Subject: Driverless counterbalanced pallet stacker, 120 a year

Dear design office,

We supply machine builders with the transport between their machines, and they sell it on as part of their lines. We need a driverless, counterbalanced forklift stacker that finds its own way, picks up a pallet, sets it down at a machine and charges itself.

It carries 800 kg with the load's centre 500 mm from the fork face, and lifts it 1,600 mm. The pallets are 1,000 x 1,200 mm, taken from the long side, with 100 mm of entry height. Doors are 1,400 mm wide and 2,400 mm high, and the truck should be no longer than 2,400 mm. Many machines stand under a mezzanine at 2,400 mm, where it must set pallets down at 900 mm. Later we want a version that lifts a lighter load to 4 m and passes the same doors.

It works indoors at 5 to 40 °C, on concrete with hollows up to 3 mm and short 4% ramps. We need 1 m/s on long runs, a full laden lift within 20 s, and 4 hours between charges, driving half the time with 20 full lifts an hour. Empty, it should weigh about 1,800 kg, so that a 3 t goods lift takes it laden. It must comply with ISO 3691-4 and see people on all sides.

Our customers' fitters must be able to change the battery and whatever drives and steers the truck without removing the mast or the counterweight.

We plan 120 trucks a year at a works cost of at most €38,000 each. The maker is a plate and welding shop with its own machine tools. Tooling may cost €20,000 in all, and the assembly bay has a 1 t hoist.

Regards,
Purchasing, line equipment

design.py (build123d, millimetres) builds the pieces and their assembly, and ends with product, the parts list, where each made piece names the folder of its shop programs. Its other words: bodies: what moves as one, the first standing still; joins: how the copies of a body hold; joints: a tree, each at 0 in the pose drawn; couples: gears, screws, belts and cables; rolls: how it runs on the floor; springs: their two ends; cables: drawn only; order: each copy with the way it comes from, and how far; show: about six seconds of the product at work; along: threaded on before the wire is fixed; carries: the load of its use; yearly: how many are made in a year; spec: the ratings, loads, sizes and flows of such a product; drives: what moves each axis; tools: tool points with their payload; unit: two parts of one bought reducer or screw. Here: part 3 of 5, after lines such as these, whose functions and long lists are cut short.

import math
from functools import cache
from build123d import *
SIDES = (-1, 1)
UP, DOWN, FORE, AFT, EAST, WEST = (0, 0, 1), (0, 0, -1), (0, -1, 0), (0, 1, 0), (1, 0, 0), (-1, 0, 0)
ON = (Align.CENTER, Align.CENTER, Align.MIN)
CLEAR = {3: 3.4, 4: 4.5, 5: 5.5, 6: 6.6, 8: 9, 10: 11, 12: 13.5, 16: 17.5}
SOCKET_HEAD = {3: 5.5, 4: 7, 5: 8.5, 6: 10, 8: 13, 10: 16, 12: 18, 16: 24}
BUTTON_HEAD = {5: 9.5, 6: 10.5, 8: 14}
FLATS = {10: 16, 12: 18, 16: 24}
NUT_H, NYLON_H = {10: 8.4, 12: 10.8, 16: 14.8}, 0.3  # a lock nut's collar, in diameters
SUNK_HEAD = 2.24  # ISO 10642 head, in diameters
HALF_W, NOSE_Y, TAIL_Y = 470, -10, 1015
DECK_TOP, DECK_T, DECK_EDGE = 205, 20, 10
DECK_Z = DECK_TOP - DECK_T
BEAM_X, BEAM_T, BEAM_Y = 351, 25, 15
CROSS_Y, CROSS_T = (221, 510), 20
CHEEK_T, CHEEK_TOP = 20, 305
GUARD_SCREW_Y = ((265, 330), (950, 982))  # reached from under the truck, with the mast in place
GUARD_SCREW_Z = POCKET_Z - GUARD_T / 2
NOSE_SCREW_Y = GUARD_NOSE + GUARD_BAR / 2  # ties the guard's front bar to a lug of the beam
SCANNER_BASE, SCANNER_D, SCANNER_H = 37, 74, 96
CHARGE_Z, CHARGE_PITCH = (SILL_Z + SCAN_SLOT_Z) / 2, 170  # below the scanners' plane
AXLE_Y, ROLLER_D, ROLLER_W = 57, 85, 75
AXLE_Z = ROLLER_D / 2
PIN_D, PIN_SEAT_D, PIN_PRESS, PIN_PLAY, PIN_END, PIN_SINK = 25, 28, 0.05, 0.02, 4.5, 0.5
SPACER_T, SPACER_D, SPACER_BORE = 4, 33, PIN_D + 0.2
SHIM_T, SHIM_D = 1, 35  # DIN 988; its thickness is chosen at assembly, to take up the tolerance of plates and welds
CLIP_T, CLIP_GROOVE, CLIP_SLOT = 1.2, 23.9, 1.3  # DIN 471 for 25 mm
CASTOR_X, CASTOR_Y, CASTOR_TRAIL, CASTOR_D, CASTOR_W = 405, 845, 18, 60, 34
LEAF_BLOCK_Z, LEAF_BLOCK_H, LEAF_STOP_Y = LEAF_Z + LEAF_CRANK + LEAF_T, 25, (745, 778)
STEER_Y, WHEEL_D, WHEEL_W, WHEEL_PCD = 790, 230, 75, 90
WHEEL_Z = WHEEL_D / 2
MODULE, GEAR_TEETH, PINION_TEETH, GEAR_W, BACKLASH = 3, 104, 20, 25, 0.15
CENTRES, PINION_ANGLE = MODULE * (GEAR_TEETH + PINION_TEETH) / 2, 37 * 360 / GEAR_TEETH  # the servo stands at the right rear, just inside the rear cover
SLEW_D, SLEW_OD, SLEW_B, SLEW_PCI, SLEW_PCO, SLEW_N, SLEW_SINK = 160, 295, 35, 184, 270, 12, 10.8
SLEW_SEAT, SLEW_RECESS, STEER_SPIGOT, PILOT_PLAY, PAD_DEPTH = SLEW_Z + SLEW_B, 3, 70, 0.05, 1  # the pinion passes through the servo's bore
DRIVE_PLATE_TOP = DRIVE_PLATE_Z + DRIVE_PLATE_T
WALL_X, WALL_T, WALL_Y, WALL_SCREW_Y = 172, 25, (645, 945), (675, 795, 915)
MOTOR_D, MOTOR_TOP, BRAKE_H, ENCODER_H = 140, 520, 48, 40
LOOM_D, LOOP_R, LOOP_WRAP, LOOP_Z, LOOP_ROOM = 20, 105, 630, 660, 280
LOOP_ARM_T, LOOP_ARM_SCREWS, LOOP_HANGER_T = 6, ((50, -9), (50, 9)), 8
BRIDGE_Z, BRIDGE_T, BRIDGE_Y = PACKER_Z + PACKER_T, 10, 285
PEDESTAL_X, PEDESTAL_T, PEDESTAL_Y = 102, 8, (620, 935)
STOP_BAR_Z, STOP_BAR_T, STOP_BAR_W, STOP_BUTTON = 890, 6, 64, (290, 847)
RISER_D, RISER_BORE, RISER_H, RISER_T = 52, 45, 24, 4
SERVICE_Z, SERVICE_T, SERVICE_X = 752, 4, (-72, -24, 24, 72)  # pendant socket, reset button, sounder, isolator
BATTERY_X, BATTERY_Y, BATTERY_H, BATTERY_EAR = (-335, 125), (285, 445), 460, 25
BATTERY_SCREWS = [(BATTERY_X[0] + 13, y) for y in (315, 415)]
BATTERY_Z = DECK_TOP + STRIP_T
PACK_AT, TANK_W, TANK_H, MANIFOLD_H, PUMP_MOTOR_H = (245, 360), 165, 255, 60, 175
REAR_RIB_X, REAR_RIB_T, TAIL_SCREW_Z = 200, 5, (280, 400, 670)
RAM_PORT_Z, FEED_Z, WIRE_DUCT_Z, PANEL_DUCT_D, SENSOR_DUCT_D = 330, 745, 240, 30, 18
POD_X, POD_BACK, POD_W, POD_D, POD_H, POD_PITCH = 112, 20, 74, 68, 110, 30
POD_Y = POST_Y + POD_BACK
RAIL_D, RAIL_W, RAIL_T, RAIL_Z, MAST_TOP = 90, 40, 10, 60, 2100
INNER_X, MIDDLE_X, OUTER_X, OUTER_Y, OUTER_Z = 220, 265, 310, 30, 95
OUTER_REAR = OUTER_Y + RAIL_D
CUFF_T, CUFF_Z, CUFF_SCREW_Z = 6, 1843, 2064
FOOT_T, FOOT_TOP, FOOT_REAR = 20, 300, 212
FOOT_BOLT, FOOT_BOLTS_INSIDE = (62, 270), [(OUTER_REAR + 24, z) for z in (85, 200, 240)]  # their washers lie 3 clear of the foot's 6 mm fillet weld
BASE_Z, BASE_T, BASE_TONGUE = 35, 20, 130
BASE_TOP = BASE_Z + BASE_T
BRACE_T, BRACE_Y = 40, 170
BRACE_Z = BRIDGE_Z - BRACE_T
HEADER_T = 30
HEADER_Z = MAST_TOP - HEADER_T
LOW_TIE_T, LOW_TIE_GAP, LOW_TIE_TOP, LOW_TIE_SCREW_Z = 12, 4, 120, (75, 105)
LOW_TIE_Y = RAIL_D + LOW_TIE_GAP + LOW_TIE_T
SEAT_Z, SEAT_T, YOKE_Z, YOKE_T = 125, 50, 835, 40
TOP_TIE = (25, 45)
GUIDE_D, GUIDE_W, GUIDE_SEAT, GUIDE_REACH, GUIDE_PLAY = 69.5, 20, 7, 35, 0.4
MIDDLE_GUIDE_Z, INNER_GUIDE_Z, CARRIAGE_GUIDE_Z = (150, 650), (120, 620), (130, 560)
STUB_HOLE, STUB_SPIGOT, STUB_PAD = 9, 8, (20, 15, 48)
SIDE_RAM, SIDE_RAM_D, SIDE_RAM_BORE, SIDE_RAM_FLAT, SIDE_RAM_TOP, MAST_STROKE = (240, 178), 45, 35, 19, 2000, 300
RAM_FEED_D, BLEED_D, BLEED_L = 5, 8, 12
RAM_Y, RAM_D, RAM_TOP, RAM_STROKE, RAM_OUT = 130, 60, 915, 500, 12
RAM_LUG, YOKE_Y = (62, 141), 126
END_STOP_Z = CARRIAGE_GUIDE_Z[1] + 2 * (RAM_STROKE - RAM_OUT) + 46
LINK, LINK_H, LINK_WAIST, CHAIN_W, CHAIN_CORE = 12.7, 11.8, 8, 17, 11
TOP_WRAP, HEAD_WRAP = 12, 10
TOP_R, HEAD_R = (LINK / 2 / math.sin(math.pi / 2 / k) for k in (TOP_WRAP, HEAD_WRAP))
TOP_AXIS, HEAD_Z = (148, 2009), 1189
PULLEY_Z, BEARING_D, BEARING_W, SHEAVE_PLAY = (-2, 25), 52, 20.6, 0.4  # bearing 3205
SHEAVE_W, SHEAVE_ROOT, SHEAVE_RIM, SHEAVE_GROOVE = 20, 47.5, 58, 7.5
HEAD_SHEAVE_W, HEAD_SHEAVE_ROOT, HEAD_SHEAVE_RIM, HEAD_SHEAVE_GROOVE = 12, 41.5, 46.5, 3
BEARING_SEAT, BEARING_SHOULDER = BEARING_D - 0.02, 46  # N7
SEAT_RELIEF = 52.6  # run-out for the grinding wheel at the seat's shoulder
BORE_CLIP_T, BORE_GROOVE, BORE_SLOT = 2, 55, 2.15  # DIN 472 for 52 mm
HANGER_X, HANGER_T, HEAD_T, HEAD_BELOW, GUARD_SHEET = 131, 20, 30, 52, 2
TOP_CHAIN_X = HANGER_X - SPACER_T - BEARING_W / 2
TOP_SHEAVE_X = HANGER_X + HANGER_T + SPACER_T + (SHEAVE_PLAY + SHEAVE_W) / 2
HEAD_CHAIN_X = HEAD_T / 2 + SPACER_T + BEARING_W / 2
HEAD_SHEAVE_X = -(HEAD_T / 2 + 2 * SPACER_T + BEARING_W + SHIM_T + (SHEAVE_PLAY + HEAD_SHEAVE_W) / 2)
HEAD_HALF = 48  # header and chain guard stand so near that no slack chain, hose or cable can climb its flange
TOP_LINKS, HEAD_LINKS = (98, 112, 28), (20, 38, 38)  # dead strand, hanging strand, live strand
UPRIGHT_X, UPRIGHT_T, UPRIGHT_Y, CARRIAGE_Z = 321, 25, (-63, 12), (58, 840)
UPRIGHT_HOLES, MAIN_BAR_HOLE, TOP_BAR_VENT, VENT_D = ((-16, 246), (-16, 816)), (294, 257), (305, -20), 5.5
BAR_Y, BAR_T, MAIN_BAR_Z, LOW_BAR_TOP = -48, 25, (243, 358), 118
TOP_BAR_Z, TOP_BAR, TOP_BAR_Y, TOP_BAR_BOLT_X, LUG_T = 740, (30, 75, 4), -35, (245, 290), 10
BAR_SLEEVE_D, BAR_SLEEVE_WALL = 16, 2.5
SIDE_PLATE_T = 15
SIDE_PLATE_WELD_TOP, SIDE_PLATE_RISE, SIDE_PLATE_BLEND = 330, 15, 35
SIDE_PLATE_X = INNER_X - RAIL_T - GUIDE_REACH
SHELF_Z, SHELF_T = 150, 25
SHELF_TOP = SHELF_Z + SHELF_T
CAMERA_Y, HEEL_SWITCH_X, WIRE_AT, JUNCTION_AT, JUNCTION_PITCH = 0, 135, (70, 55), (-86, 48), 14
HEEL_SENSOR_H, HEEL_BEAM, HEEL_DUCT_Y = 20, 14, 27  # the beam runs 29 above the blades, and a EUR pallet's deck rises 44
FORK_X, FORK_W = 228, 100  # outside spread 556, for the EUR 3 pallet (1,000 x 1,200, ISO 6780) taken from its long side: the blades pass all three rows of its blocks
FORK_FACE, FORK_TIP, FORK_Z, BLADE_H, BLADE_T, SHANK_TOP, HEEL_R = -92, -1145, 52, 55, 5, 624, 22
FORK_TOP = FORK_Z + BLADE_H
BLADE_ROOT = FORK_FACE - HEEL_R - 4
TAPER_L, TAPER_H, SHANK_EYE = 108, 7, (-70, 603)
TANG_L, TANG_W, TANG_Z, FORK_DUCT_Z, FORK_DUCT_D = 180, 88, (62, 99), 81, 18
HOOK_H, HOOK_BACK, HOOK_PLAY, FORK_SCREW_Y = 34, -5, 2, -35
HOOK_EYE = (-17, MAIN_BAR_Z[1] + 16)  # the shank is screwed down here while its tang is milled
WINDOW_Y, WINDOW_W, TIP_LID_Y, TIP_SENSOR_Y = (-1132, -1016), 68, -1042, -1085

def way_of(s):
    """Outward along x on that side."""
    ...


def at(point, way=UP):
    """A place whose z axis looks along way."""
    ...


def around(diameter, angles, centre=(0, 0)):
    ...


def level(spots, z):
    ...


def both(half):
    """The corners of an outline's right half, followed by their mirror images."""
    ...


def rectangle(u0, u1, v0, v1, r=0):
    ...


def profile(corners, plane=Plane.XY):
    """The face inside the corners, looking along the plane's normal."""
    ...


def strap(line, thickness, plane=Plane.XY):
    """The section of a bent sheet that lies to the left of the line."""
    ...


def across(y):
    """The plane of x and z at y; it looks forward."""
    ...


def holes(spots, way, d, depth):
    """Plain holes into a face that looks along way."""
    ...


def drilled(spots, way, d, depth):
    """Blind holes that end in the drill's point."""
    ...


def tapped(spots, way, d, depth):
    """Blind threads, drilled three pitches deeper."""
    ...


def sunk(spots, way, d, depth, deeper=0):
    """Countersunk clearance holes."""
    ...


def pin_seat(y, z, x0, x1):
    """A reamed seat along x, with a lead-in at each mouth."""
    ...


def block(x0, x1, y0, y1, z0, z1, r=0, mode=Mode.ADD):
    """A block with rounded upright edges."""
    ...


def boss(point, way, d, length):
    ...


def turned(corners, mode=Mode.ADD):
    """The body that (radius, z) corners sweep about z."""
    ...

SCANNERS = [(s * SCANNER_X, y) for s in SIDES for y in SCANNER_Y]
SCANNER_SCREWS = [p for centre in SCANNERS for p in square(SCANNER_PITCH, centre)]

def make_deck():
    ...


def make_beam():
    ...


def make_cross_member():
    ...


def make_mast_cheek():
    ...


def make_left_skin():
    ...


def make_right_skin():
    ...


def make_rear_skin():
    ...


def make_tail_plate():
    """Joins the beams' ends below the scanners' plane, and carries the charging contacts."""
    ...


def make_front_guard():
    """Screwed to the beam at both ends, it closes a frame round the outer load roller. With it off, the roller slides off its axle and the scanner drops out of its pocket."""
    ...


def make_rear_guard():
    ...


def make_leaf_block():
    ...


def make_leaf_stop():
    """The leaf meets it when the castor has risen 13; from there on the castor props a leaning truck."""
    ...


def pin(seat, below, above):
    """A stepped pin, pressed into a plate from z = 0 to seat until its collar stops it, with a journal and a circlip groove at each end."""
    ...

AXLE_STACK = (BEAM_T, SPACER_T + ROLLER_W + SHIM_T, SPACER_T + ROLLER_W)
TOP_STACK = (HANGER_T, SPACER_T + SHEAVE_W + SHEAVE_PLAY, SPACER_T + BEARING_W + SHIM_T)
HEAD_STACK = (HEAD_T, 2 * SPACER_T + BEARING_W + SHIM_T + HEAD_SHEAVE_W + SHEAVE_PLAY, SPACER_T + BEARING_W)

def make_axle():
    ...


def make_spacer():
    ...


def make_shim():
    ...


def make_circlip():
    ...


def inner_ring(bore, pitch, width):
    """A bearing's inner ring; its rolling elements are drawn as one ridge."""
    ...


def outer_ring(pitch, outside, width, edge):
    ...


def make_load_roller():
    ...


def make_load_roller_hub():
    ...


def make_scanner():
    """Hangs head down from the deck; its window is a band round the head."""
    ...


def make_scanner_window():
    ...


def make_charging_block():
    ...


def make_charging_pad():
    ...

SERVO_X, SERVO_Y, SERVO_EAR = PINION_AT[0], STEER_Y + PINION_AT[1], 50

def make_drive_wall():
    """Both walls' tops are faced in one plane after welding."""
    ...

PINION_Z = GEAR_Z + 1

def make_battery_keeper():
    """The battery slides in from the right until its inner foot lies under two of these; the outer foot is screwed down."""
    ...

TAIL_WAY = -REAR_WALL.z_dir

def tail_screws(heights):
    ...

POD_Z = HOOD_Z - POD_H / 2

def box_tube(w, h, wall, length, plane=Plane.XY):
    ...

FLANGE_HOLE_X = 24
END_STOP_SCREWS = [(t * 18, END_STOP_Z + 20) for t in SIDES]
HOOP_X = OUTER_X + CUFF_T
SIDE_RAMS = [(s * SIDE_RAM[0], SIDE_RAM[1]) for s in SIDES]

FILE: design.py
def make_mast_foot():
    with BuildPart() as foot:
        extrude(profile([(OUTER_Y + 4, OUTER_Z + 5), (108, OUTER_Z + 5, 10), (108, BASE_TOP), (FOOT_REAR, BASE_TOP), (FOOT_REAR, DECK_TOP, 10), (170, 225, 10), (170, 260, 20), (100, FOOT_TOP, 20), (OUTER_Y + 4, FOOT_TOP, 20)], Plane.YZ), amount=FOOT_T)
        holes([(FOOT_T, *FOOT_BOLT)], EAST, 16, FOOT_T)
        holes([(FOOT_T, *p) for p in FOOT_BOLTS_INSIDE], EAST, CLEAR[16], FOOT_T)
    return foot.part


FOOT_SHIM_T = BEAM_X - CHEEK_T - OUTER_X - FOOT_T


def make_foot_shim():
    """Fills the gap that lets the mast down between the cheeks; its gauge is chosen to suit."""
    with BuildPart() as shim:
        extrude(profile([(38, 104, 6), (112, 104, 6), (112, 68, 6), (166, 68, 6), (166, 257, 15), (98, 296, 20), (38, 296, 16)], Plane.YZ), amount=FOOT_SHIM_T)
        holes([(FOOT_SHIM_T, *p) for p in (FOOT_BOLT, *FOOT_BOLTS_INSIDE)], EAST, CLEAR[16], FOOT_SHIM_T)
    return shim.part


WIRE_SCREWS = [(WIRE_AT[0] + s * 42, WIRE_AT[1]) for s in SIDES]


def make_mast_base():
    """Its tongue is narrow: with the stages raised and propped, the inner load rollers slide off beside it."""
    with BuildPart() as base:
        extrude(profile(both([(BASE_TONGUE, BEAM_Y, 10), (BASE_TONGUE, 108, 10), (OUTER_X + FOOT_T, 108), (OUTER_X + FOOT_T, FOOT_REAR)])), amount=BASE_T)
        sunk(level(SIDE_RAMS, 0), DOWN, 12, BASE_T)
        holes(level(WIRE_SCREWS, BASE_T), UP, 5, BASE_T)
    return base.part


def make_header():
    """The middle mast's top plate: the side rams push it, and the pulleys hang from it."""
    with BuildPart() as header:
        extrude(profile(both([(INNER_X + 1, RAIL_D + 4), (INNER_X + 5, RAIL_D), (MIDDLE_X, RAIL_D), (MIDDLE_X, SIDE_RAM[1] + 28, 28)])), amount=HEADER_T)
        sunk(level(SIDE_RAMS, HEADER_T), UP, 12, HEADER_T)
    return header.part


def make_hanger():
    y, z = TOP_AXIS
    with BuildPart() as hanger:
        extrude(profile([(y - 45, HEADER_Z), (y - 34, z - 34, 30), (y + 34, z - 34, 30), (y + 45, HEADER_Z)], Plane.YZ), amount=HANGER_T)
        pin_seat(y, z, 0, HANGER_T)
    return hanger.part


LOW_TIE_SCREWS = [(s * (MIDDLE_X - FLANGE_HOLE_X), z) for s in SIDES for z in LOW_TIE_SCREW_Z]


def make_low_tie():
    """Screwed on once the inner mast is in."""
    with BuildPart() as tie:
        extrude(profile(both([(INNER_X - 40, RAIL_Z + 8), (INNER_X - 20, RAIL_Z), (MIDDLE_X, RAIL_Z), (MIDDLE_X, LOW_TIE_TOP, 4), (INNER_X + 4, LOW_TIE_TOP, 4), (INNER_X + 4, 90, 10)]), across(LOW_TIE_Y)), amount=LOW_TIE_T)
        holes([(x, LOW_TIE_Y, z) for x, z in LOW_TIE_SCREWS], AFT, CLEAR[8], LOW_TIE_T)
    return tie.part


def make_tie_packer():
    """Holds the low tie clear of the inner rails, which pass in front of it."""
    with BuildPart() as packer:
        extrude(profile(rectangle(-15, 15, RAIL_Z, LOW_TIE_TOP, 3), across(RAIL_D + LOW_TIE_GAP)), amount=LOW_TIE_GAP)
        holes([(0, RAIL_D, z) for z in LOW_TIE_SCREW_Z], FORE, CLEAR[8], LOW_TIE_GAP)
    return packer.part


TIE_ARM = [(INNER_X - 6, RAIL_D), (INNER_X - 6, RAIL_D + 18), (INNER_X - 32, OUTER_REAR + 2, 10)]


def make_ram_seat():
    """The inner mast's bottom tie: it carries the central ram and anchors the long chains."""
    with BuildPart() as seat:
        extrude(profile(both([(62, 110, 10), (88, 80, 10), (142, 80, 10), (152, RAIL_D), *TIE_ARM, (TIE_ARM[-1][0], BRACE_Y - 5, 15)])), amount=SEAT_T)
        holes([(0, RAM_Y, SEAT_T), *[(s * TOP_CHAIN_X, TOP_AXIS[0] - TOP_R, SEAT_T) for s in SIDES]], UP, CLEAR[12], SEAT_T)
    return seat.part


def make_yoke():
    """The inner mast's middle tie: it steadies the central ram, anchors the short chains and guides the three tensioners. Hose and trunk pass in its notches."""
    with BuildPart() as yoke:
        extrude(profile(both([(135, YOKE_Y, 15), (150, 104, 10), (177, 104, 8), (177, RAIL_D), *TIE_ARM, (TIE_ARM[-1][0], 178, 15), (85, 178, 10), (70, 192, 10)])), amount=YOKE_T)
        holes([(0, RAM_Y, YOKE_T)], UP, RAM_D + 3, YOKE_T)
        holes([(s * HEAD_CHAIN_X, RAM_Y + HEAD_R, YOKE_T) for s in SIDES], UP, CLEAR[12], YOKE_T)
        holes([(s * RAM_LUG[0], RAM_LUG[1], YOKE_T) for s in SIDES], UP, 8, YOKE_T)
        holes([(HEAD_SHEAVE_X, RAM_Y + HEAD_TRUNK_R, YOKE_T)], UP, TRUNK_HOLE, YOKE_T)
        holes(level(TENSION_RODS, YOKE_T), UP, TENSION_GUIDE, YOKE_T)
    return yoke.part


def make_top_tie():
    with BuildPart() as tie:
        block(RAIL_T - INNER_X, INNER_X - RAIL_T, RAIL_D - RAIL_T - TOP_TIE[0], RAIL_D - RAIL_T, MAST_TOP - TOP_TIE[1], MAST_TOP)
    return tie.part


def make_end_stop():
    with BuildPart() as stop:
        extrude(profile(rectangle(-32, 32, END_STOP_Z, END_STOP_Z + 40, 3), Plane.YZ), amount=20)
        holes([(20, y, z) for y, z in END_STOP_SCREWS], EAST, CLEAR[8], 20)
    return stop.part


def make_stop_pad():
    with BuildPart() as pad:
        block(0, 20, -28, 28, END_STOP_Z - 10, END_STOP_Z)
    return pad.part


STUB_D, STUB_BORE, STUB_BORE_DEPTH, THRUST_D, THRUST_SPIGOT, THRUST_PRESS = 30, 10, 16, 34, 12, 0.03
STUB_SHOULDER = GUIDE_SEAT - SHIM_T  # the shim behind the roller sets the side play
STUB_L, THRUST_H = STUB_SHOULDER + GUIDE_W, GUIDE_REACH - GUIDE_PLAY - GUIDE_SEAT - GUIDE_W


def make_stub():
    """Its spigot places it in a reamed hole; it has a 5 mm fillet weld all round its shoulder, and is plug-welded from behind."""
    r, top, spigot = (PIN_D - PIN_PLAY) / 2, STUB_L, (STUB_HOLE - PILOT_PLAY) / 2
    with BuildPart() as stub:
        turned([(0, -STUB_SPIGOT), (spigot - 1, -STUB_SPIGOT), (spigot, 1 - STUB_SPIGOT), (spigot, 0), (STUB_D / 2, 0), (STUB_D / 2, STUB_SHOULDER), (r, STUB_SHOULDER), (r, top - 1), (r - 1, top), (0, top)])
        holes([(0, 0, top)], UP, STUB_BORE, STUB_BORE_DEPTH - 2)
        drilled([(0, 0, top)], UP, STUB_BORE - 0.2, STUB_BORE_DEPTH)
    return stub.part

def make_thrust_button():
    """Keeps the roller on its stub and takes side thrust on the rail's web."""
    r, top = (STUB_BORE + THRUST_PRESS) / 2, THRUST_H
    with BuildPart() as button:
        turned([(0, -THRUST_SPIGOT), (r - 0.6, -THRUST_SPIGOT), (r, 1 - THRUST_SPIGOT), (r, 0), (THRUST_D / 2, 0), (THRUST_D / 2, top - 1), (THRUST_D / 2 - 1, top), (0, top)])
    return button.part


def make_guide_roller():
    return outer_ring(44, GUIDE_D, GUIDE_W, 3)


def make_guide_hub():
    return inner_ring(PIN_D, 44, GUIDE_W)


def pulley_outline(pitch_r):
    tread, rim, flange = pitch_r - LINK_H / 2 - 0.05, round(pitch_r) + 4, (BEARING_W - CHAIN_W - 1) / 2
    return tread, rim, flange


def pulley(pitch_r):
    """The bearing stands on a shoulder at z = 0, under a circlip. The tread is hardened for the chain's plates."""
    (tread, rim, flange), (low, high), seat = pulley_outline(pitch_r), PULLEY_Z, BEARING_SEAT / 2
    with BuildPart() as wheel:
        turned([(BEARING_SHOULDER / 2, low), (rim - 0.5, low), (rim, low + 0.5), (rim, flange), (tread, flange), (tread, BEARING_W - flange), (rim, BEARING_W - flange), (rim, high - 0.5),
                (rim - 0.5, high), (seat + 0.5, high), (seat, high - 0.5), (seat, 0), (BEARING_SHOULDER / 2, 0)])
        turned(rectangle(0, BORE_GROOVE / 2, BEARING_W, BEARING_W + BORE_SLOT), Mode.SUBTRACT)
        turned(rectangle(0, SEAT_RELIEF / 2, 0, BORE_SLOT), Mode.SUBTRACT)
    return wheel.part


def make_bore_circlip():
    outer, back, lug, gap = BORE_GROOVE / 2, 4.7, 6.7, 7.6
    with BuildPart() as ring:
        with BuildSketch():
            Circle(outer)
            with Locations((0, -0.2 * back)):
                Circle(outer - 0.8 * back, mode=Mode.SUBTRACT)
            with Locations((0, lug - outer)):
                Rectangle(gap + 12, lug, align=(Align.CENTER, Align.MAX))
            Circle(outer, mode=Mode.INTERSECT)
            Rectangle(gap, 2 * outer, align=(Align.CENTER, Align.MAX), mode=Mode.SUBTRACT)
            with Locations(*[(s * 6.6, -23.4) for s in SIDES]):
                Circle(1.25, mode=Mode.SUBTRACT)
        extrude(amount=BORE_CLIP_T)
    return ring.part


def make_top_pulley():
    return pulley(TOP_R)


def make_head_pulley():
    return pulley(HEAD_R)


def make_pulley_bearing_outer():
    return outer_ring(39, BEARING_D, BEARING_W, 1)


def make_pulley_bearing_inner():
    return inner_ring(PIN_D, 39, BEARING_W)


SHEAVE_BORE = PIN_D + 0.2
TOP_SHEAVE, HEAD_SHEAVE = (SHEAVE_W, SHEAVE_ROOT, SHEAVE_RIM, SHEAVE_GROOVE), (HEAD_SHEAVE_W, HEAD_SHEAVE_ROOT, HEAD_SHEAVE_RIM, HEAD_SHEAVE_GROOVE)


def sheave(width, root, rim, groove):
    half = width / 2
    with BuildPart() as wheel:
        turned([(SHEAVE_BORE / 2, -half), (rim, -half), (rim, -groove), (root, -groove, groove), (root, groove, groove), (rim, groove), (rim, half), (SHEAVE_BORE / 2, half)])
    return wheel.part


def make_sheave():
    """Carries the ram's hose or the carriage's cable, 3 under the header."""
    return sheave(*TOP_SHEAVE)


def make_head_sheave():
    """Carries the carriage's cable, 1.5 inside the chain guard."""
    return sheave(*HEAD_SHEAVE)


def make_top_pin():
    return pin(*TOP_STACK)


def make_head_pin():
    return pin(*HEAD_STACK)


HEAD_OUTLINE = [(-24, -HEAD_BELOW, 6), (24, -HEAD_BELOW, 6), (HEAD_HALF, -26, 12), (HEAD_HALF, 8, 10), (22, 34, 15), (-22, 34, 15), (-HEAD_HALF, 8, 10), (-HEAD_HALF, -26, 12)]
HEAD_SCREW_Z, ROD_THREAD = -10, 22


def make_pulley_head():
    """About the pulleys' axis; it screws onto the ram's rod."""
    with BuildPart() as head:
        extrude(profile(HEAD_OUTLINE, Plane.YZ), amount=HEAD_T / 2, both=True)
        pin_seat(0, 0, -HEAD_T / 2, HEAD_T / 2)
        tapped([(0, 0, -HEAD_BELOW)], DOWN, 16, ROD_THREAD + 3)
        for t in SIDES:
            tapped([(0, t * HEAD_HALF, HEAD_SCREW_Z)], (0, t, 0), 8, 14)
    return head.part


GUARD_R = HEAD_HALF + GUARD_SHEET
GUARD_LINE = both([(GUARD_R, -62), (GUARD_R, GUARD_R, GUARD_R - 2)])


def make_chain_guard():
    """A hood over both chains and the sheave."""
    right, left = HEAD_SHEAVE_X - HEAD_SHEAVE_W / 2, HEAD_CHAIN_X + CHAIN_W / 2
    with BuildPart() as guard:
        extrude(strap(GUARD_LINE, GUARD_SHEET, Plane.YZ.offset(right)), amount=left - right)
        for t in SIDES:
            holes([(0, t * GUARD_R, HEAD_SCREW_Z)], (0, t, 0), CLEAR[8], GUARD_SHEET)
    return guard.part


def make_ram_barrel():
    """From its seat up; bore 50, fed through a narrow passage, so that the first strokes flush its air out."""
    top, lug = RAM_TOP - SEAT_Z - SEAT_T, YOKE_Z + YOKE_T - SEAT_Z - SEAT_T
    with BuildPart() as barrel:
        turned([(0, 0), (RAM_D / 2, 0), (RAM_D / 2, top - 3), (RAM_D / 2 - 3, top), (15.05, top), (15.05, top - 40), (25, top - 40), (25, top - 80.2 - RAM_STROKE), (4, top - 80.2 - RAM_STROKE), (4, 45), (0, 45)])
        for s in SIDES:
            block(*sorted((s * 26, s * (RAM_LUG[0] + 12))), 0, RAM_LUG[1] - RAM_Y + 12, lug, lug + 10)
        boss((RAM_D / 2 - 3, 0, 50), EAST, 22, 20)  # G1/4 port with its burst valve
        holes([(RAM_D / 2 + 17, 0, 50)], EAST, 6, RAM_D / 2 + 17)
        holes([(s * RAM_LUG[0], RAM_LUG[1] - RAM_Y, lug + 10) for s in SIDES], UP, CLEAR[8], 10)
        holes([(0, 0, 0)], DOWN, 12, 24)
    return barrel.part


def make_ram_rod():
    """From its shoulder down."""
    piston = RAM_TOP - 80.1 - RAM_STROKE + RAM_OUT - (HEAD_Z - HEAD_BELOW)
    with BuildPart() as rod:
        turned([(0, piston), (24.95, piston), (24.95, piston + 40), (15, piston + 40), (15, 0), (8, 0), (8, ROD_THREAD), (0, ROD_THREAD)])
    return rod.part


CYLINDER_FOOT = SIDE_RAM_TOP - 80.2 - MAST_STROKE
BLEED_Z = CYLINDER_FOOT - 8


def make_side_ram_barrel():
    """From the mast's base up: a short cylinder on a dry, vented tube. A pipe inside the tube leads the oil up from the port, so 25 ml lie dead against 290 swept,
    and a bleed screw sits just under the piston. Port and screw are sunk, so nothing stands out to catch in the eyes."""
    top, port, foot, r, bore, feed = SIDE_RAM_TOP - BASE_TOP, RAM_PORT_Z - BASE_TOP, CYLINDER_FOOT - BASE_TOP, SIDE_RAM_D / 2, SIDE_RAM_BORE / 2, RAM_FEED_D / 2
    with BuildPart() as barrel:
        turned([(6, 0), (r, 0), (r, top), (11.05, top), (11.05, top - 40), (bore, top - 40), (bore, foot), (feed, foot), (feed, port), (0, port), (0, port - 25), (bore, port - 25), (bore, 35), (6, 35)])
        turned(rectangle(feed + 1.5, bore, port + 25, foot - 25), Mode.SUBTRACT)
        holes([(0, r, port + 30)], AFT, 3, r - bore + 1)
        block(-r, r, SIDE_RAM_FLAT, r, port - 14, port + 14, mode=Mode.SUBTRACT)
        holes([(0, SIDE_RAM_FLAT, port)], AFT, 13.2, 30)  # G1/4 port to ISO 1179-1 on a flat face, the burst valve behind the fitting
        holes([(0, r, BLEED_Z - BASE_TOP)], AFT, BLEED_D, BLEED_L + 1)
        holes([(0, r, BLEED_Z - BASE_TOP)], AFT, 3, r)
    return barrel.part


def make_bleed_screw():
    """Its flat tip shuts the passage; half a turn lets the air out along its thread."""
    with BuildPart() as screw:
        turned([*shank(BLEED_D, BLEED_L), (BLEED_D / 2, 0), (0, 0)])
        socket(0.75 * BLEED_D, 0, 4)
    return screw.part


def make_side_ram_rod():
    piston = SIDE_RAM_TOP - 80.1 - MAST_STROKE - HEADER_Z
    with BuildPart() as rod:
        turned([(0, piston), (SIDE_RAM_BORE / 2 - 0.05, piston), (SIDE_RAM_BORE / 2 - 0.05, piston + 40), (11, piston + 40), (11, 0), (0, 0)])
        holes([(0, 0, 0)], UP, 12, 24)
    return rod.part


def link_plates(pins):
    """The outline of figure-of-eight plates through a row of pins, in the plane of y and z."""
    r, lean = LINK_H / 2, math.asin(LINK_WAIST / LINK_H)
    points = [Vector(*p) for p in pins]
    ring = points + points[-2:0:-1]
    spot = lambda p, a: p + Vector(r * math.cos(a), r * math.sin(a))
    heading = lambda a, b: math.atan2(b.Y - a.Y, b.X - a.X)
    edges = []
    for before, here, after in zip(ring[-1:] + ring, ring, ring[1:] + ring[:1]):
        start, end = heading(here, before) + lean, heading(here, after) - lean
        edges.append(Edge.make_three_point_arc(spot(here, start), spot(here, start + (end - start) % (2 * math.pi) / 2), spot(here, end)))
        edges.append(Edge.make_line(spot(here, end), spot(after, heading(after, here) + lean)))
    return Plane.YZ * Face(Wire(edges))


def chain(pins, anchor=None):
    """A length of chain from an outer link to an inner one. anchor: the end pin that carries a threaded anchor, and the height of the stud's tip."""
    outer = [link_plates(pins[k:k + 2]) for k in range(0, len(pins) - 1, 2)]
    with BuildPart() as length:
        extrude(link_plates(pins[1:]), amount=CHAIN_CORE / 2, both=True)
        add([Solid.extrude(Pos(s * CHAIN_CORE / 2) * plate, (s * (CHAIN_W - CHAIN_CORE) / 2, 0, 0)) for s in SIDES for plate in outer])
        if anchor:
            (y, z), tip = anchor
            block(-CHAIN_W / 2 - 0.5, CHAIN_W / 2 + 0.5, y - 7, y + 7, z - ANCHOR_EYE, z + 3)
            boss((0, y, tip), UP, 12, z - ANCHOR_EYE - tip)
    return length.part


ANCHOR_EYE, STUD_TAIL = 18, 20
# Axis, pitch radius, links on the pulley, links in the strands, and the undersides of the plates that the dead and live ends are anchored in
TOP_CHAIN = (TOP_AXIS, TOP_R, TOP_WRAP, TOP_LINKS, BRACE_Z, SEAT_Z)
HEAD_CHAIN = ((RAM_Y, HEAD_Z), HEAD_R, HEAD_WRAP, HEAD_LINKS, YOKE_Z, SHELF_Z)


def chain_pins(reeving):
    (y, z), r, wrap, (dead, hanging, live) = reeving[:4]
    return ([(y + r, z - k * LINK) for k in range(dead, 0, -1)] + around(2 * r, [180 * k / wrap for k in range(wrap + 1)], (y, z))
            + [(y - r, z - k * LINK) for k in range(1, hanging + live + 1)])


def stud(reeving, end):
    """The pin that the dead (0) or live (-1) anchor hangs on, and the height of its tip."""
    return chain_pins(reeving)[end], reeving[5 if end else 4] - STUD_TAIL


# One chain is drawn as three lengths, each on the body that it keeps its place with
def make_dead_strand(reeving):
    return chain(chain_pins(reeving)[:reeving[3][0] - 1], stud(reeving, 0))


def make_wrap(reeving):
    return chain(chain_pins(reeving)[reeving[3][0] - 2:-reeving[3][2]])


def make_live_strand(reeving):
    return chain(chain_pins(reeving)[-reeving[3][2] - 1:], stud(reeving, -1))


# The hose and the trunk cable run over the sheaves; each run is clipped to a post at one end and to a sprung tensioner at the other
HOSE_D, TRUNK_D, TRUNK_HOLE, HOSE_BEND = 12, 5, 17, 52
HOSE_R, TRUNK_R, HEAD_TRUNK_R = (root + d / 2 + 0.2 for root, d in ((SHEAVE_ROOT, HOSE_D), (SHEAVE_ROOT, TRUNK_D), (HEAD_SHEAVE_ROOT, TRUNK_D)))
BAND_W, BAND_T, LINER_T, CLIP_LEGS = 12, 0.8, 1.5, 1.8
CLIP_REACH, LINER_RUN, LINER_ARC, CLIP_WALL = {20: 19, 12: 13.5, 5: 11.5}, {20: 7.96, 12: 5.93, 5: 3.62}, {20: 299, 12: 289, 5: 272}, BAND_T + LINER_T
CABLE_POST_T, CABLE_POST_H = 10, 103
TENSION_T, TENSION_TRAVEL, TENSION_SCREW_L, TENSION_GUIDE, TENSION_HOLES, TENSION_TURN = 20, 15, 140, 6.2, ((-12, -28), (-12, -50)), 15
SPRING_D, SPRING_WIRE, SPRING_COILS, SPRING_FREE = 10, 1.1, 26, 100  # two of them pull a line with 57 N, and with 32 to 81 over the travel
TENSION_Z = YOKE_Z + YOKE_T + TENSION_TRAVEL + TENSION_T / 2
SPRING_Z = TENSION_Z + TENSION_T / 2 - TENSION_SCREW_L
LOOP_END_Z = MOTOR_TOP + BRAKE_H + LOOP_ARM_T + LOOM_D / 2 + CLIP_WALL


def clip_at(point, d, screw, face):
    """The place of a P-clip round a line through the point: its screw lies toward screw, on a face that looks along face."""
    return Location(Plane(Vector(point) - Vector(face) * (d / 2 + CLIP_WALL), screw, face))


def clip_screws(places, d):
    return [place * Pos(CLIP_REACH[d]) for place in places]


HOSE_CLIPS = [clip_at((TOP_SHEAVE_X, TOP_AXIS[0] + HOSE_R, BRIDGE_Z + CABLE_POST_H), HOSE_D, FORE, EAST), clip_at((TOP_SHEAVE_X, TOP_AXIS[0] - HOSE_R, TENSION_Z), HOSE_D, WEST, FORE)]
TRUNK_CLIPS = [clip_at((-TOP_SHEAVE_X, TOP_AXIS[0] + TRUNK_R, BRIDGE_Z + CABLE_POST_H), TRUNK_D, FORE, WEST), clip_at((-TOP_SHEAVE_X, TOP_AXIS[0] - TRUNK_R, TENSION_Z), TRUNK_D, EAST, FORE),
               clip_at((HEAD_SHEAVE_X, RAM_Y + HEAD_TRUNK_R, TENSION_Z), TRUNK_D, *level(around(2, (TENSION_TURN + 90, TENSION_TURN)), 0)),
               clip_at((HEAD_SHEAVE_X, RAM_Y - HEAD_TRUNK_R, SHELF_TOP + CABLE_POST_H), TRUNK_D, FORE, EAST)]
LOOM_CLIPS = [clip_at((0, STEER_Y + LOOP_R, LOOP_Z), LOOM_D, UP, AFT), clip_at((LOOP_R, STEER_Y, LOOP_END_Z), LOOM_D, WEST, UP)]
CLIP_SCREWS = clip_screws(HOSE_CLIPS, HOSE_D) + clip_screws(TRUNK_CLIPS, TRUNK_D) + clip_screws(LOOM_CLIPS, LOOM_D)
TENSIONERS = [CLIP_SCREWS[k] for k in (1, 3, 4)]
TENSION_RODS = [tuple((place * Pos(x, 0, z)).position)[:2] for place in TENSIONERS for x, z in TENSION_HOLES]
CABLE_POSTS = [Pos(CLIP_SCREWS[k].position + Vector(x, 0)) for k, x in ((0, -CABLE_POST_T), (2, 0), (5, -CABLE_POST_T))]


def clip_band(d):
    """A P-clip's steel band, drawn closed; the cable runs along y."""
    axis, end, upper = d / 2 + CLIP_WALL, CLIP_REACH[d] + BAND_W / 2, CLIP_LEGS - BAND_T / 2
    r, bend = axis - BAND_T / 2, 1.5 + BAND_T / 2
    fall = math.degrees(math.asin((axis - upper - bend) / (r + bend)))
    knee = (r + bend) * math.cos(math.radians(fall))
    with BuildPart() as band:
        with BuildLine(Plane.XZ) as path:
            Line((end, BAND_T / 2), (0, BAND_T / 2))
            CenterArc((0, axis), r, -90, -270 - fall)
            CenterArc((knee, upper + bend), bend, 180 - fall, 90 + fall)
            Line((knee, upper), (end, upper))
        with BuildSketch(Plane((end, 0, BAND_T / 2), AFT, WEST)):
            Rectangle(BAND_W, BAND_T)
        sweep(path=path.line)
        holes([(CLIP_REACH[d], 0, CLIP_LEGS)], UP, 5.3, CLIP_LEGS)
        fillet(band.edges().filter_by(Axis.Z).group_by(Axis.X)[-1], 0.4 * BAND_W)
    return band.part


def clip_liner(d):
    """A rubber channel that grips the band's edges."""
    with BuildPart() as liner:
        with BuildSketch(Plane.YZ) as section:
            with Locations((0, CLIP_WALL)):
                Rectangle(BAND_W + 2.4, CLIP_WALL + BAND_T, align=(Align.CENTER, Align.MAX))
            with Locations((0, BAND_T / 2)):
                Rectangle(BAND_W + 0.1, BAND_T + 0.1, mode=Mode.SUBTRACT)
            with Locations((0, -0.5)):
                Rectangle(BAND_W - 4, 1.2, mode=Mode.SUBTRACT)
        extrude(amount=LINER_RUN[d])
        revolve(section.sketch, Axis((0, 0, d / 2 + CLIP_WALL), AFT), LINER_ARC[d])
        split(bisect_by=Plane.XY)
    return liner.part


def make_cable_post():
    """About its clip's screw. Two stand on the brace and one on the carriage's shelf, so that a line pulls on a clip and not on its fitting or plug."""
    with BuildPart() as post:
        extrude(profile([(-12, -CABLE_POST_H), (16, -CABLE_POST_H), (16, 12, 5), (-12, 12, 5)], Plane.YZ), amount=CABLE_POST_T)
        holes([(0, 0, 0)], WEST, 5, CABLE_POST_T)
    return post.part


def make_tension_block():
    """About its clip's screw. Two long screws guide it in the yoke, and springs under the yoke pull it down."""
    x, z = TENSION_HOLES[1]
    with BuildPart() as slider:
        extrude(profile(rectangle(x - 10, 8, z - 10, 0, 2), Plane.XZ), amount=TENSION_T / 2, both=True)
        holes([(x, TENSION_T / 2, z) for x, z in TENSION_HOLES], AFT, 6, TENSION_T)
        tapped([(0, 0, 0)], UP, 5, 10)
    return slider.part


def make_tension_spring():
    with BuildPart() as spring:
        turned(rectangle(SPRING_D / 2 - SPRING_WIRE, SPRING_D / 2, 0, YOKE_Z - SPRING_Z))
    return spring.part


def make_height_sensor():
    with BuildPart() as sensor:
        block(-50, 50, -22, 22, 0, 4, 4)
        block(-32, 32, -25, 25, 4, 56, 8)
        holes([(x - WIRE_AT[0], 0, 4) for x, _ in WIRE_SCREWS], UP, CLEAR[5], 4)
    return sensor.part


# ---------------------------------------------------------------- carriage and forks

BAR_BACK = BAR_Y + BAR_T
FORK_SCREWS = [(s * FORK_X, FORK_SCREW_Y) for s in SIDES]
CARRIAGE_DUCT = (-8, 205)


def make_upright():
    with BuildPart() as upright:
        extrude(profile(rectangle(*UPRIGHT_Y, *CARRIAGE_Z, 4), Plane.YZ), amount=UPRIGHT_T)
        holes([(UPRIGHT_T, *p) for p in UPRIGHT_HOLES], EAST, VENT_D, UPRIGHT_T)
    return upright.part


def make_main_bar():
    with BuildPart() as bar:
        block(-UPRIGHT_X, UPRIGHT_X, BAR_Y, BAR_BACK, *MAIN_BAR_Z)
        tapped(level(FORK_SCREWS, MAIN_BAR_Z[1]), UP, 12, 24)
        holes([(s * MAIN_BAR_HOLE[0], BAR_Y, MAIN_BAR_HOLE[1]) for s in SIDES], FORE, VENT_D, BAR_T)
    return bar.part


def make_low_bar():
    with BuildPart() as bar:
        block(-UPRIGHT_X, UPRIGHT_X, BAR_Y, BAR_BACK, CARRIAGE_Z[0], LOW_BAR_TOP)
        holes([(s * FORK_X, BAR_Y, FORK_DUCT_Z) for s in SIDES], FORE, FORK_DUCT_D, BAR_T)
    return bar.part


TOP_BAR_BOLTS = [s * x for s in SIDES for x in TOP_BAR_BOLT_X]


def make_top_bar():
    w, h, wall = TOP_BAR
    with BuildPart() as bar:
        box_tube(w, h, wall, 2 * UPRIGHT_X - 2, Plane.YZ.offset(1 - UPRIGHT_X))
        holes([(x, 0, h / 2) for x in TOP_BAR_BOLTS], UP, CLEAR[10], h)
        holes([(s * TOP_BAR_VENT[0], -w / 2, TOP_BAR_VENT[1]) for s in SIDES], FORE, VENT_D, wall)
    return bar.part


def make_bar_sleeve():
    """Stands inside the top bar, so that the bolt doesn't crush it."""
    half = TOP_BAR[1] / 2 - TOP_BAR[2]
    with BuildPart() as sleeve:
        turned(rectangle(BAR_SLEEVE_D / 2 - BAR_SLEEVE_WALL, BAR_SLEEVE_D / 2, -half, half - 0.3))
    return sleeve.part


def make_lug():
    with BuildPart() as lug:
        extrude(profile([(UPRIGHT_X, -14), (UPRIGHT_X, 14), (TOP_BAR_BOLT_X[0] - 16, 14, 8), (TOP_BAR_BOLT_X[0] - 16, -14, 8)]), amount=LUG_T)
        holes([(x, 0, LUG_T) for x in TOP_BAR_BOLT_X], UP, CLEAR[10], LUG_T)
    return lug.part


def make_side_plate():
    """The arm that carries the upper roller sweeps into the main bar on a wide radius; its weld ends under the fork's hook."""
    top, low, (y, z) = CARRIAGE_GUIDE_Z[1] + 38, 86, CARRIAGE_DUCT
    shoulder = [(-2, SIDE_PLATE_WELD_TOP + SIDE_PLATE_RISE, SIDE_PLATE_BLEND), (BAR_BACK, SIDE_PLATE_WELD_TOP)]
    with BuildPart() as plate:
        extrude(profile([(BAR_BACK, low), (76, low, 20), (76, top, 25), (12, top, 25), (-2, 420, 60), *shoulder,
                         (BAR_BACK, z + 12), (y + 10, z + 12, 8), (y + 10, z - 8, 8), (BAR_BACK, z - 8)], Plane.YZ), amount=SIDE_PLATE_T)
        holes([(SIDE_PLATE_T, RAIL_D / 2, height) for height in CARRIAGE_GUIDE_Z], EAST, STUB_HOLE, SIDE_PLATE_T)
    return plate.part


CAMERA_SCREWS = [(s * 48, CAMERA_Y) for s in SIDES]
JUNCTION_SCREWS = [(JUNCTION_AT[0] + s * 52, JUNCTION_AT[1]) for s in SIDES]
JUNCTION_PORTS = [(JUNCTION_AT[0] + (k - 2.5) * JUNCTION_PITCH, JUNCTION_AT[1]) for k in range(6)]
HEEL_SCREWS = [(s * HEEL_SWITCH_X, CAMERA_Y + t * 9) for s in SIDES for t in SIDES]


def make_shelf():
    """Anchors the short chains and carries the pallet camera; the heel sensors hang under it."""
    x = SIDE_PLATE_X - SIDE_PLATE_T
    with BuildPart() as shelf:
        extrude(profile(both([(x, BAR_BACK), (x, 70), (72, 70, 10), (54, 105, 8), (22, 105, 4), (14, 94, 4)])), amount=SHELF_T)
        holes([(s * HEAD_CHAIN_X, RAM_Y - HEAD_R, SHELF_T) for s in SIDES], UP, CLEAR[12], SHELF_T)
        tapped(level(CAMERA_SCREWS, SHELF_T), UP, 5, 10)
        tapped(level(JUNCTION_SCREWS, SHELF_T), UP, 4, 10)
        tapped(level(HEEL_SCREWS, 0), DOWN, 4, 12)
        holes([(s * HEEL_SWITCH_X, HEEL_DUCT_Y, SHELF_T) for s in SIDES], UP, 11, SHELF_T)
    return shelf.part


def make_heel_sensor():
    """Looks over the low bar at the edge of the pallet's deck, on the floor or on the forks."""
    with BuildPart() as sensor:
        block(-14, 14, -15, 15, -HEEL_SENSOR_H, 0, 2)
        boss((0, -15, -HEEL_BEAM), FORE, 9, 1)
        holes([(0, t * 9, 0) for t in SIDES], UP, CLEAR[4], HEEL_SENSOR_H)
    return sensor.part


def make_pallet_camera():
    with BuildPart() as camera:
        block(-56, 56, -12, 12, 0, 4, 4)
        block(-40, 40, -18, 18, 4, 40, 5)
        for s in SIDES:
            boss((s * 22, -18, 22), FORE, 18, 3)
        holes(level(CAMERA_SCREWS, 4), UP, CLEAR[5], 4)
    return camera.part


def make_junction_box():
    x, y = JUNCTION_AT
    with BuildPart() as box:
        block(x - 58, x + 58, y - 12, y + 12, 0, 12, 5)
        for port in level(JUNCTION_PORTS, 12):
            boss(port, UP, 12, 6)
        holes(level(JUNCTION_SCREWS, 12), UP, CLEAR[4], 12)
    return box.part


BUMPER_Y, BUMPER_T, BUMPER_R = FORK_FACE + 18, 3, 6
BUMPER_LINE = [(BAR_Y, MAIN_BAR_Z[1] - 1), (BUMPER_Y, MAIN_BAR_Z[1] - 1, BUMPER_R), (BUMPER_Y, MAIN_BAR_Z[0] + 1, BUMPER_R), (BAR_Y, MAIN_BAR_Z[0] + 1)]


def make_bumper():
    """The channel between the fork shanks."""
    with BuildPart() as bumper:
        extrude(strap(BUMPER_LINE, BUMPER_T, Plane.YZ), amount=FORK_X - FORK_W / 2 - 2, both=True)
    return bumper.part


TANG_TIP = BLADE_ROOT - TANG_L


def shank_outline():
    """The upper hook's lip pulls on the main bar and the heel presses on the low bar; the lower hook only keeps the heel from swinging out."""
    bar, low, back = MAIN_BAR_Z[1], LOW_BAR_TOP, BAR_Y - HOOK_PLAY
    tang = [(BLADE_ROOT, TANG_Z[1], 2), (TANG_TIP, TANG_Z[1], 8), (TANG_TIP, TANG_Z[0], 8), (BLADE_ROOT, TANG_Z[0], 2)]
    lower_hook = [(BAR_Y, low + 6, 2.5), (BAR_BACK + 3, low + 6, 2.5), (BAR_BACK + 3, low - 10), (HOOK_BACK, low - 10, 4), (HOOK_BACK, low + 24, 10), (back, low + 30, 10)]
    upper_hook = [(back, bar + 5, 2.5), (back + 6, bar + 5, 2.5), (back + 6, bar), (BAR_BACK + 3, bar, 2.5), (BAR_BACK + 3, bar - 6, 2.5), (BAR_BACK, bar - 6), (BAR_BACK, bar - 20),
                  (HOOK_BACK, bar - 20, 4), (HOOK_BACK, bar + HOOK_H, 15), (BAR_Y, bar + HOOK_H, 3)]
    return [(BLADE_ROOT, FORK_Z), (BAR_Y, FORK_Z, 6), *lower_hook, *upper_hook, (BAR_Y, SHANK_TOP, 5), (FORK_FACE, SHANK_TOP, 5), (FORK_FACE, FORK_TOP, HEEL_R), (BLADE_ROOT, FORK_TOP), *tang]


def make_shank():
    """Shank, hooks, heel and tang in one piece. The tang runs on inside the blade, and is welded to both its walls before the sole goes in:
    
    One screw from above keeps the fork from sliding or lifting off, and carries none of the load."""
    with BuildPart() as shank:
        extrude(profile(shank_outline(), Plane.YZ), amount=FORK_W / 2, both=True)
        for s in SIDES:
            block(*sorted((s * TANG_W / 2, s * FORK_W)), TANG_TIP, BLADE_ROOT, FORK_Z, FORK_TOP, mode=Mode.SUBTRACT)
        holes([(0, FORK_SCREW_Y, MAIN_BAR_Z[1] + HOOK_H)], UP, 14.5, HOOK_H)
        holes([(0, BAR_Y, FORK_DUCT_Z)], AFT, FORK_DUCT_D, BAR_Y - TANG_TIP)
        holes([(FORK_W / 2, *eye) for eye in (SHANK_EYE, HOOK_EYE)], EAST, CLEAR[8], FORK_W)
    return shank.part


TIP_SCREWS = [(s * 22, TIP_SENSOR_Y) for s in SIDES]
BLADE_LINE = both([(FORK_W / 2, FORK_Z), (FORK_W / 2, FORK_TOP, 2.2 * BLADE_T)])
SOLE_LINE = [(FORK_TIP + 0.4, FORK_Z + TAPER_H), (FORK_TIP + TAPER_L, FORK_Z, 12), (BLADE_ROOT, FORK_Z)]


def make_blade():
    with BuildPart() as blade:
        extrude(strap(BLADE_LINE, BLADE_T, across(BLADE_ROOT)), amount=BLADE_ROOT - FORK_TIP)
        extrude(profile([(FORK_TIP, FORK_Z), (FORK_TIP + TAPER_L, FORK_Z), (FORK_TIP, FORK_Z + TAPER_H)], Plane.YZ), amount=FORK_W, both=True, mode=Mode.SUBTRACT)
        block(-WINDOW_W / 2, WINDOW_W / 2, *WINDOW_Y, FORK_TOP - BLADE_T, FORK_TOP, 5, Mode.SUBTRACT)
    return blade.part


SOLE_SLOPE = math.degrees(math.atan(TAPER_H / (TAPER_L - 0.4)))
TIP_PLACE = Location((0, FORK_TIP + TAPER_L, FORK_Z), (-SOLE_SLOPE, 0, 0)) * Pos(0, -FORK_TIP - TAPER_L)  # the sole's rising end, seen from below


def make_sole():
    with BuildPart() as sole:
        extrude(strap(SOLE_LINE, BLADE_T, Plane.YZ), amount=FORK_W / 2 - BLADE_T, both=True)
        sunk([(TIP_PLACE * Pos(x, y)).position for x, y in TIP_SCREWS], TIP_WAY, 5, BLADE_T)
    return sole.part


TIP_WAY = (0, -math.sin(math.radians(SOLE_SLOPE)), -math.cos(math.radians(SOLE_SLOPE)))


def make_tip_sensor():
    """A photoelectric cartridge that stands on the sole, well back in the open tip."""
    with BuildPart() as sensor:
        block(-31, 31, TIP_SENSOR_Y - 26, TIP_LID_Y, FORK_Z, FORK_TOP - 4, 4)
        split(bisect_by=Plane(TIP_PLACE * Pos(0, 0, BLADE_T)), keep=Keep.TOP)
        holes([(s * 14, TIP_SENSOR_Y - 26, FORK_DUCT_Z) for s in SIDES], FORE, 16, 3)
        holes([(TIP_PLACE * Pos(x, y, BLADE_T)).position for x, y in TIP_SCREWS], TIP_WAY, 5, 14)
    return sensor.part


def make_tip_lid():
    """The cartridge's amber lamp cover, in the blade's window."""
    with BuildPart() as lid:
        block(1 - WINDOW_W / 2, WINDOW_W / 2 - 1, WINDOW_Y[0] + 1, TIP_LID_Y, FORK_TOP - 4, FORK_TOP - 0.3, 4)
    return lid.part


# ---------------------------------------------------------------- screws and nuts

def shank(d, length):
    return [(0, -length), (d / 2 - 0.6, -length), (d / 2, 0.6 - length)]


def socket(d, top, depth):
    with BuildSketch(Plane.XY.offset(top)) as hexagon:
        RegularPolygon(0.33 * d, 6, major_radius=False)
    extrude(hexagon.sketch, amount=-depth, mode=Mode.SUBTRACT)


@cache
def cap_screw(d, length):
    r = SOCKET_HEAD[d] / 2
    with BuildPart() as screw:
        turned([*shank(d, length), (d / 2, 0), (r, 0), (r, 0.9 * d), (r - 0.1 * d, d), (0, d)])
        socket(1.2 * d, d, 0.55 * d)
    return screw.part


@cache
def button_screw(d, length):
    r, h = BUTTON_HEAD[d] / 2, 0.55 * d
    with BuildPart() as screw:
        turned([*shank(d, length), (d / 2, 0), (r, 0), (r, 0.15 * h), (0.75 * r, 0.8 * h, 0.4 * d), (0.4 * d, h), (0, h)])
        socket(d, h, 0.6 * h)
    return screw.part


@cache
def sunk_screw(d, length):
    r = SUNK_HEAD * d / 2
    with BuildPart() as screw:
        turned([*shank(d, length), (d / 2, d / 2 - r), (r, 0), (0, 0)])
        socket(d, 0, 0.4 * d)
    return screw.part


def hexagon(d, height):
    extrude(profile(around(FLATS[d] / math.cos(math.pi / 6), range(0, 360, 60))), amount=height)


def hex_bolt(d, length):
    with BuildPart() as bolt:
        hexagon(d, 0.64 * d)
        turned([*shank(d, length), (d / 2, 0), (0, 0)])
    return bolt.part


@cache
def nut(d, locking=False):
    with BuildPart() as made:
        hexagon(d, NUT_H[d])
        if locking:
            with Locations((0, 0, NUT_H[d])):
                Cone(0.47 * FLATS[d], 0.4 * FLATS[d], NYLON_H * d, align=ON)
        Hole(d / 2)
    return made.part


def washer(bore, d, thickness):
    with BuildPart() as made:
        turned(rectangle(bore / 2, d / 2, 0, thickness))
    return made.part


def threaded_rod(d, length):
    with BuildPart() as rod:
        turned([*shank(d, length), (d / 2, 0), (0, 0)])
    return rod.part


# ---------------------------------------------------------------- places

def pair(x, thickness):
    """Both sides' places for a plate that is drawn from x = 0 to its thickness."""
    return [Pos(-x - thickness), Pos(x)]


def facing(x, y, z=0):
    """Both sides' places for a piece that is turned round for the right side."""
    return [Pos(-x, y, z) * Rot(0, 0, 180), Pos(x, y, z)]


def rails(x, front):
    return [Pos(s * x, front + RAIL_D / 2) * Rot(0, 0, 90 * s) for s in SIDES]


def outward(x, y, z):
    """Both sides' places for a round piece whose axis points away from the centre line."""
    return [at((s * x, y, z), way_of(s)) for s in SIDES]


def inward(x, y, z):
    return [at((s * x, y, z), way_of(-s)) for s in SIDES]


def standing(spots, z, way=UP):
    return [at(p, way) for p in level(spots, z)]


def each(piece, places):
    return [place * piece for place in places]


def lifted(places, z):
    return [place * Pos(0, 0, z) for place in places]


def clips(places, stack):
    seat, below, above = stack
    return lifted(places, -below - CLIP_T) + lifted(places, seat + above)


AXLES = outward(BEAM_X, AXLE_Y, AXLE_Z)
LOAD_ROLLERS = lifted(AXLES, -SPACER_T - ROLLER_W) + lifted(AXLES, BEAM_T + SPACER_T)
CASTORS = [Pos(s * CASTOR_X, CASTOR_Y) for s in SIDES]
CASTOR_WHEELS = [at((s * CASTOR_X, CASTOR_Y + CASTOR_TRAIL, CASTOR_D / 2), EAST) for s in SIDES]
CHARGER = Location(Plane((0, TAIL_Y, CHARGE_Z), EAST, AFT))
STEER = Pos(0, STEER_Y)
ON_PLATE = Pos(0, STEER_Y, DRIVE_PLATE_TOP) * Rot(0, 0, 180)
WHEEL = at((0, STEER_Y, WHEEL_Z), EAST)
PINION_SEAT = Pos(SERVO_X, SERVO_Y, PINION_Z)
PINION = PINION_SEAT * Rot(0, 0, PINION_ANGLE + 180 / PINION_TEETH)
STOP_PIN = Pos(0, STEER_Y + SLEW_PCI / 2, SLEW_SEAT)
PACK = Pos(*PACK_AT, DECK_TOP)

BUTTONS = [Pos(s * STOP_BUTTON[0], STOP_BUTTON[1], STOP_BAR_Z + STOP_BAR_T + RISER_H) for s in SIDES]
ON_BRAKE = STEER * Pos(0, 0, MOTOR_TOP + BRAKE_H)
SERVICE = [at((x, PEDESTAL_Y[1] + SERVICE_T, SERVICE_Z), AFT) for x in SERVICE_X]
PODS = facing(POD_X, POD_Y, POD_Z)
POD_LENSES = [pod * at(tuple((reach - 2) * v for v in way), way) for pod in PODS for way, reach in ((FORE, POD_D / 2), (AFT, POD_D / 2), (EAST, POD_W / 2))]
FORKS = [Pos(s * FORK_X) for s in SIDES]
# Guide rollers: 1 to 4 on the middle mast, 5 to 8 on the inner mast, 9 to 12 on the carriage
GUIDES = [place for x, y, heights in ((MIDDLE_X, OUTER_Y + RAIL_D / 2, MIDDLE_GUIDE_Z), (INNER_X, RAIL_D / 2, INNER_GUIDE_Z), (SIDE_PLATE_X, RAIL_D / 2, CARRIAGE_GUIDE_Z))
          for z in heights for place in outward(x, y, z)]
TOP_PINS = inward(HANGER_X + HANGER_T, *TOP_AXIS)
HEAD = Pos(0, RAM_Y, HEAD_Z)
TAIL_SEATS = [at(p, TAIL_WAY) for p in tail_screws(TAIL_SCREW_Z)]
HEAD_PIN = [at((-HEAD_T / 2, RAM_Y, HEAD_Z), EAST)]
TOP_PULLEYS, HEAD_PULLEYS = inward(HANGER_X - SPACER_T, *TOP_AXIS), outward(HEAD_T / 2 + SPACER_T, RAM_Y, HEAD_Z)
SHEAVES = outward(TOP_SHEAVE_X, *TOP_AXIS) + [at((HEAD_SHEAVE_X, RAM_Y, HEAD_Z), EAST)]
HOOD_SEATS, HOOD_WASHER = [HEAD * at((0, t * GUARD_R, HEAD_SCREW_Z), (0, t, 0)) for t in SIDES], (9, 28, 3)
TOP_CHAINS, HEAD_CHAINS = ([Pos(s * x) for s in SIDES] for x in (TOP_CHAIN_X, HEAD_CHAIN_X))
# Anchors: x, y, and the underside and thickness of their plate
ANCHORS = [(s * x, y, z, t) for x, y, z, t in ((TOP_CHAIN_X, TOP_AXIS[0] + TOP_R, BRACE_Z, BRACE_T), (TOP_CHAIN_X, TOP_AXIS[0] - TOP_R, SEAT_Z, SEAT_T),
                                               (HEAD_CHAIN_X, RAM_Y + HEAD_R, YOKE_Z, YOKE_T), (HEAD_CHAIN_X, RAM_Y - HEAD_R, SHELF_Z, SHELF_T)) for s in SIDES]
FOOT_BOLTS = outward(BEAM_X, *FOOT_BOLT) + [place for p in FOOT_BOLTS_INSIDE for place in inward(OUTER_X, *p)]
END_STOPS = facing(INNER_X - RAIL_T, RAIL_D / 2)
CUFF_SCREWS = outward(HOOP_X, OUTER_Y + RAIL_D / 2, CUFF_SCREW_Z) + [at((s * (OUTER_X - FLANGE_HOLE_X), OUTER_Y - CUFF_T, CUFF_SCREW_Z), FORE) for s in SIDES]

if __name__ == "__main__":
    assembly = Compound(children=[
        make_deck(),  # Deck-1
        *each(make_beam(), pair(BEAM_X, BEAM_T)),  # Beam
        *each(make_cross_member(), [Pos(0, y) for y in CROSS_Y]),  # Cross member
        *each(make_mast_cheek(), pair(BEAM_X - CHEEK_T, CHEEK_T)),  # Mast cheek
        *each(make_leaf_block(), [Pos(s * CASTOR_X, 0, LEAF_BLOCK_Z) for s in SIDES]),  # Leaf block
        *each(make_leaf_stop(), [Pos(s * CASTOR_X, 0, LEAF_BLOCK_Z) for s in SIDES]),  # Leaf stop
        *each(make_drive_wall(), [Pos(s * (WALL_X + WALL_T / 2)) for s in SIDES]),  # Drive wall
        *each(make_battery_keeper(), [Pos(BATTERY_X[1], y, BATTERY_Z) for _, y in BATTERY_SCREWS]),  # Battery keeper
        make_left_skin(),  # Left skin-1
        make_right_skin(),  # Right skin-1
        make_rear_skin(),  # Rear skin-1
        make_tail_plate(),  # Tail plate-1
        *each(make_front_guard(), [Pos(0, 0, GUARD_SCREW_Z) * Rot(0, a, 0) for a in (180, 0)]),  # Front guard
        *each(make_rear_guard(), [Pos(0, 0, GUARD_SCREW_Z) * Rot(0, a, 0) for a in (180, 0)]),  # Rear guard
        *each(cap_screw(10, 45), [at((s * BEAM_X, y, GUARD_SCREW_Z), way_of(-s)) for s in SIDES for ys in GUARD_SCREW_Y for y in ys]),  # Guard screw
        *each(sunk_screw(10, 45), inward(BEAM_X, NOSE_SCREW_Y, GUARD_SCREW_Z)),  # Nose screw
        *each(make_scanner(), standing(SCANNERS, DECK_Z)),  # Scanner
        *each(make_scanner_window(), standing(SCANNERS, DECK_Z)),  # Scanner window
        *each(cap_screw(5, 45), standing(SCANNER_SCREWS, DECK_Z - SCANNER_BASE, DOWN)),  # Scanner screw
        CHARGER * make_charging_block(),  # Charging block-1
        *each(make_charging_pad(), [CHARGER * Pos(s * 38, 0, 10) for s in SIDES]),  # Charging pad
        *each(cap_screw(6, 20), [CHARGER * Pos(s * CHARGE_PITCH / 2, 0, 14) for s in SIDES]),  # Charging screw
        *each(make_axle(), AXLES),  # Axle
        *each(make_load_roller(), LOAD_ROLLERS),  # Load roller
        *each(make_load_roller_hub(), LOAD_ROLLERS),  # Load roller hub
        *each(make_spacer(), lifted(AXLES + TOP_PINS + HEAD_PULLEYS[:1], -SPACER_T) + lifted(HEAD_PULLEYS[:1], BEARING_W)),  # Spacer
        *each(make_shim(), lifted(GUIDES, GUIDE_SEAT - SHIM_T) + lifted(AXLES, -AXLE_STACK[1]) + lifted(TOP_PULLEYS, BEARING_W) + lifted(HEAD_PULLEYS[:1], BEARING_W + SPACER_T)),  # Shim
        *each(make_circlip(), clips(AXLES, AXLE_STACK) + clips(TOP_PINS, TOP_STACK) + clips(HEAD_PIN, HEAD_STACK)),  # Circlip
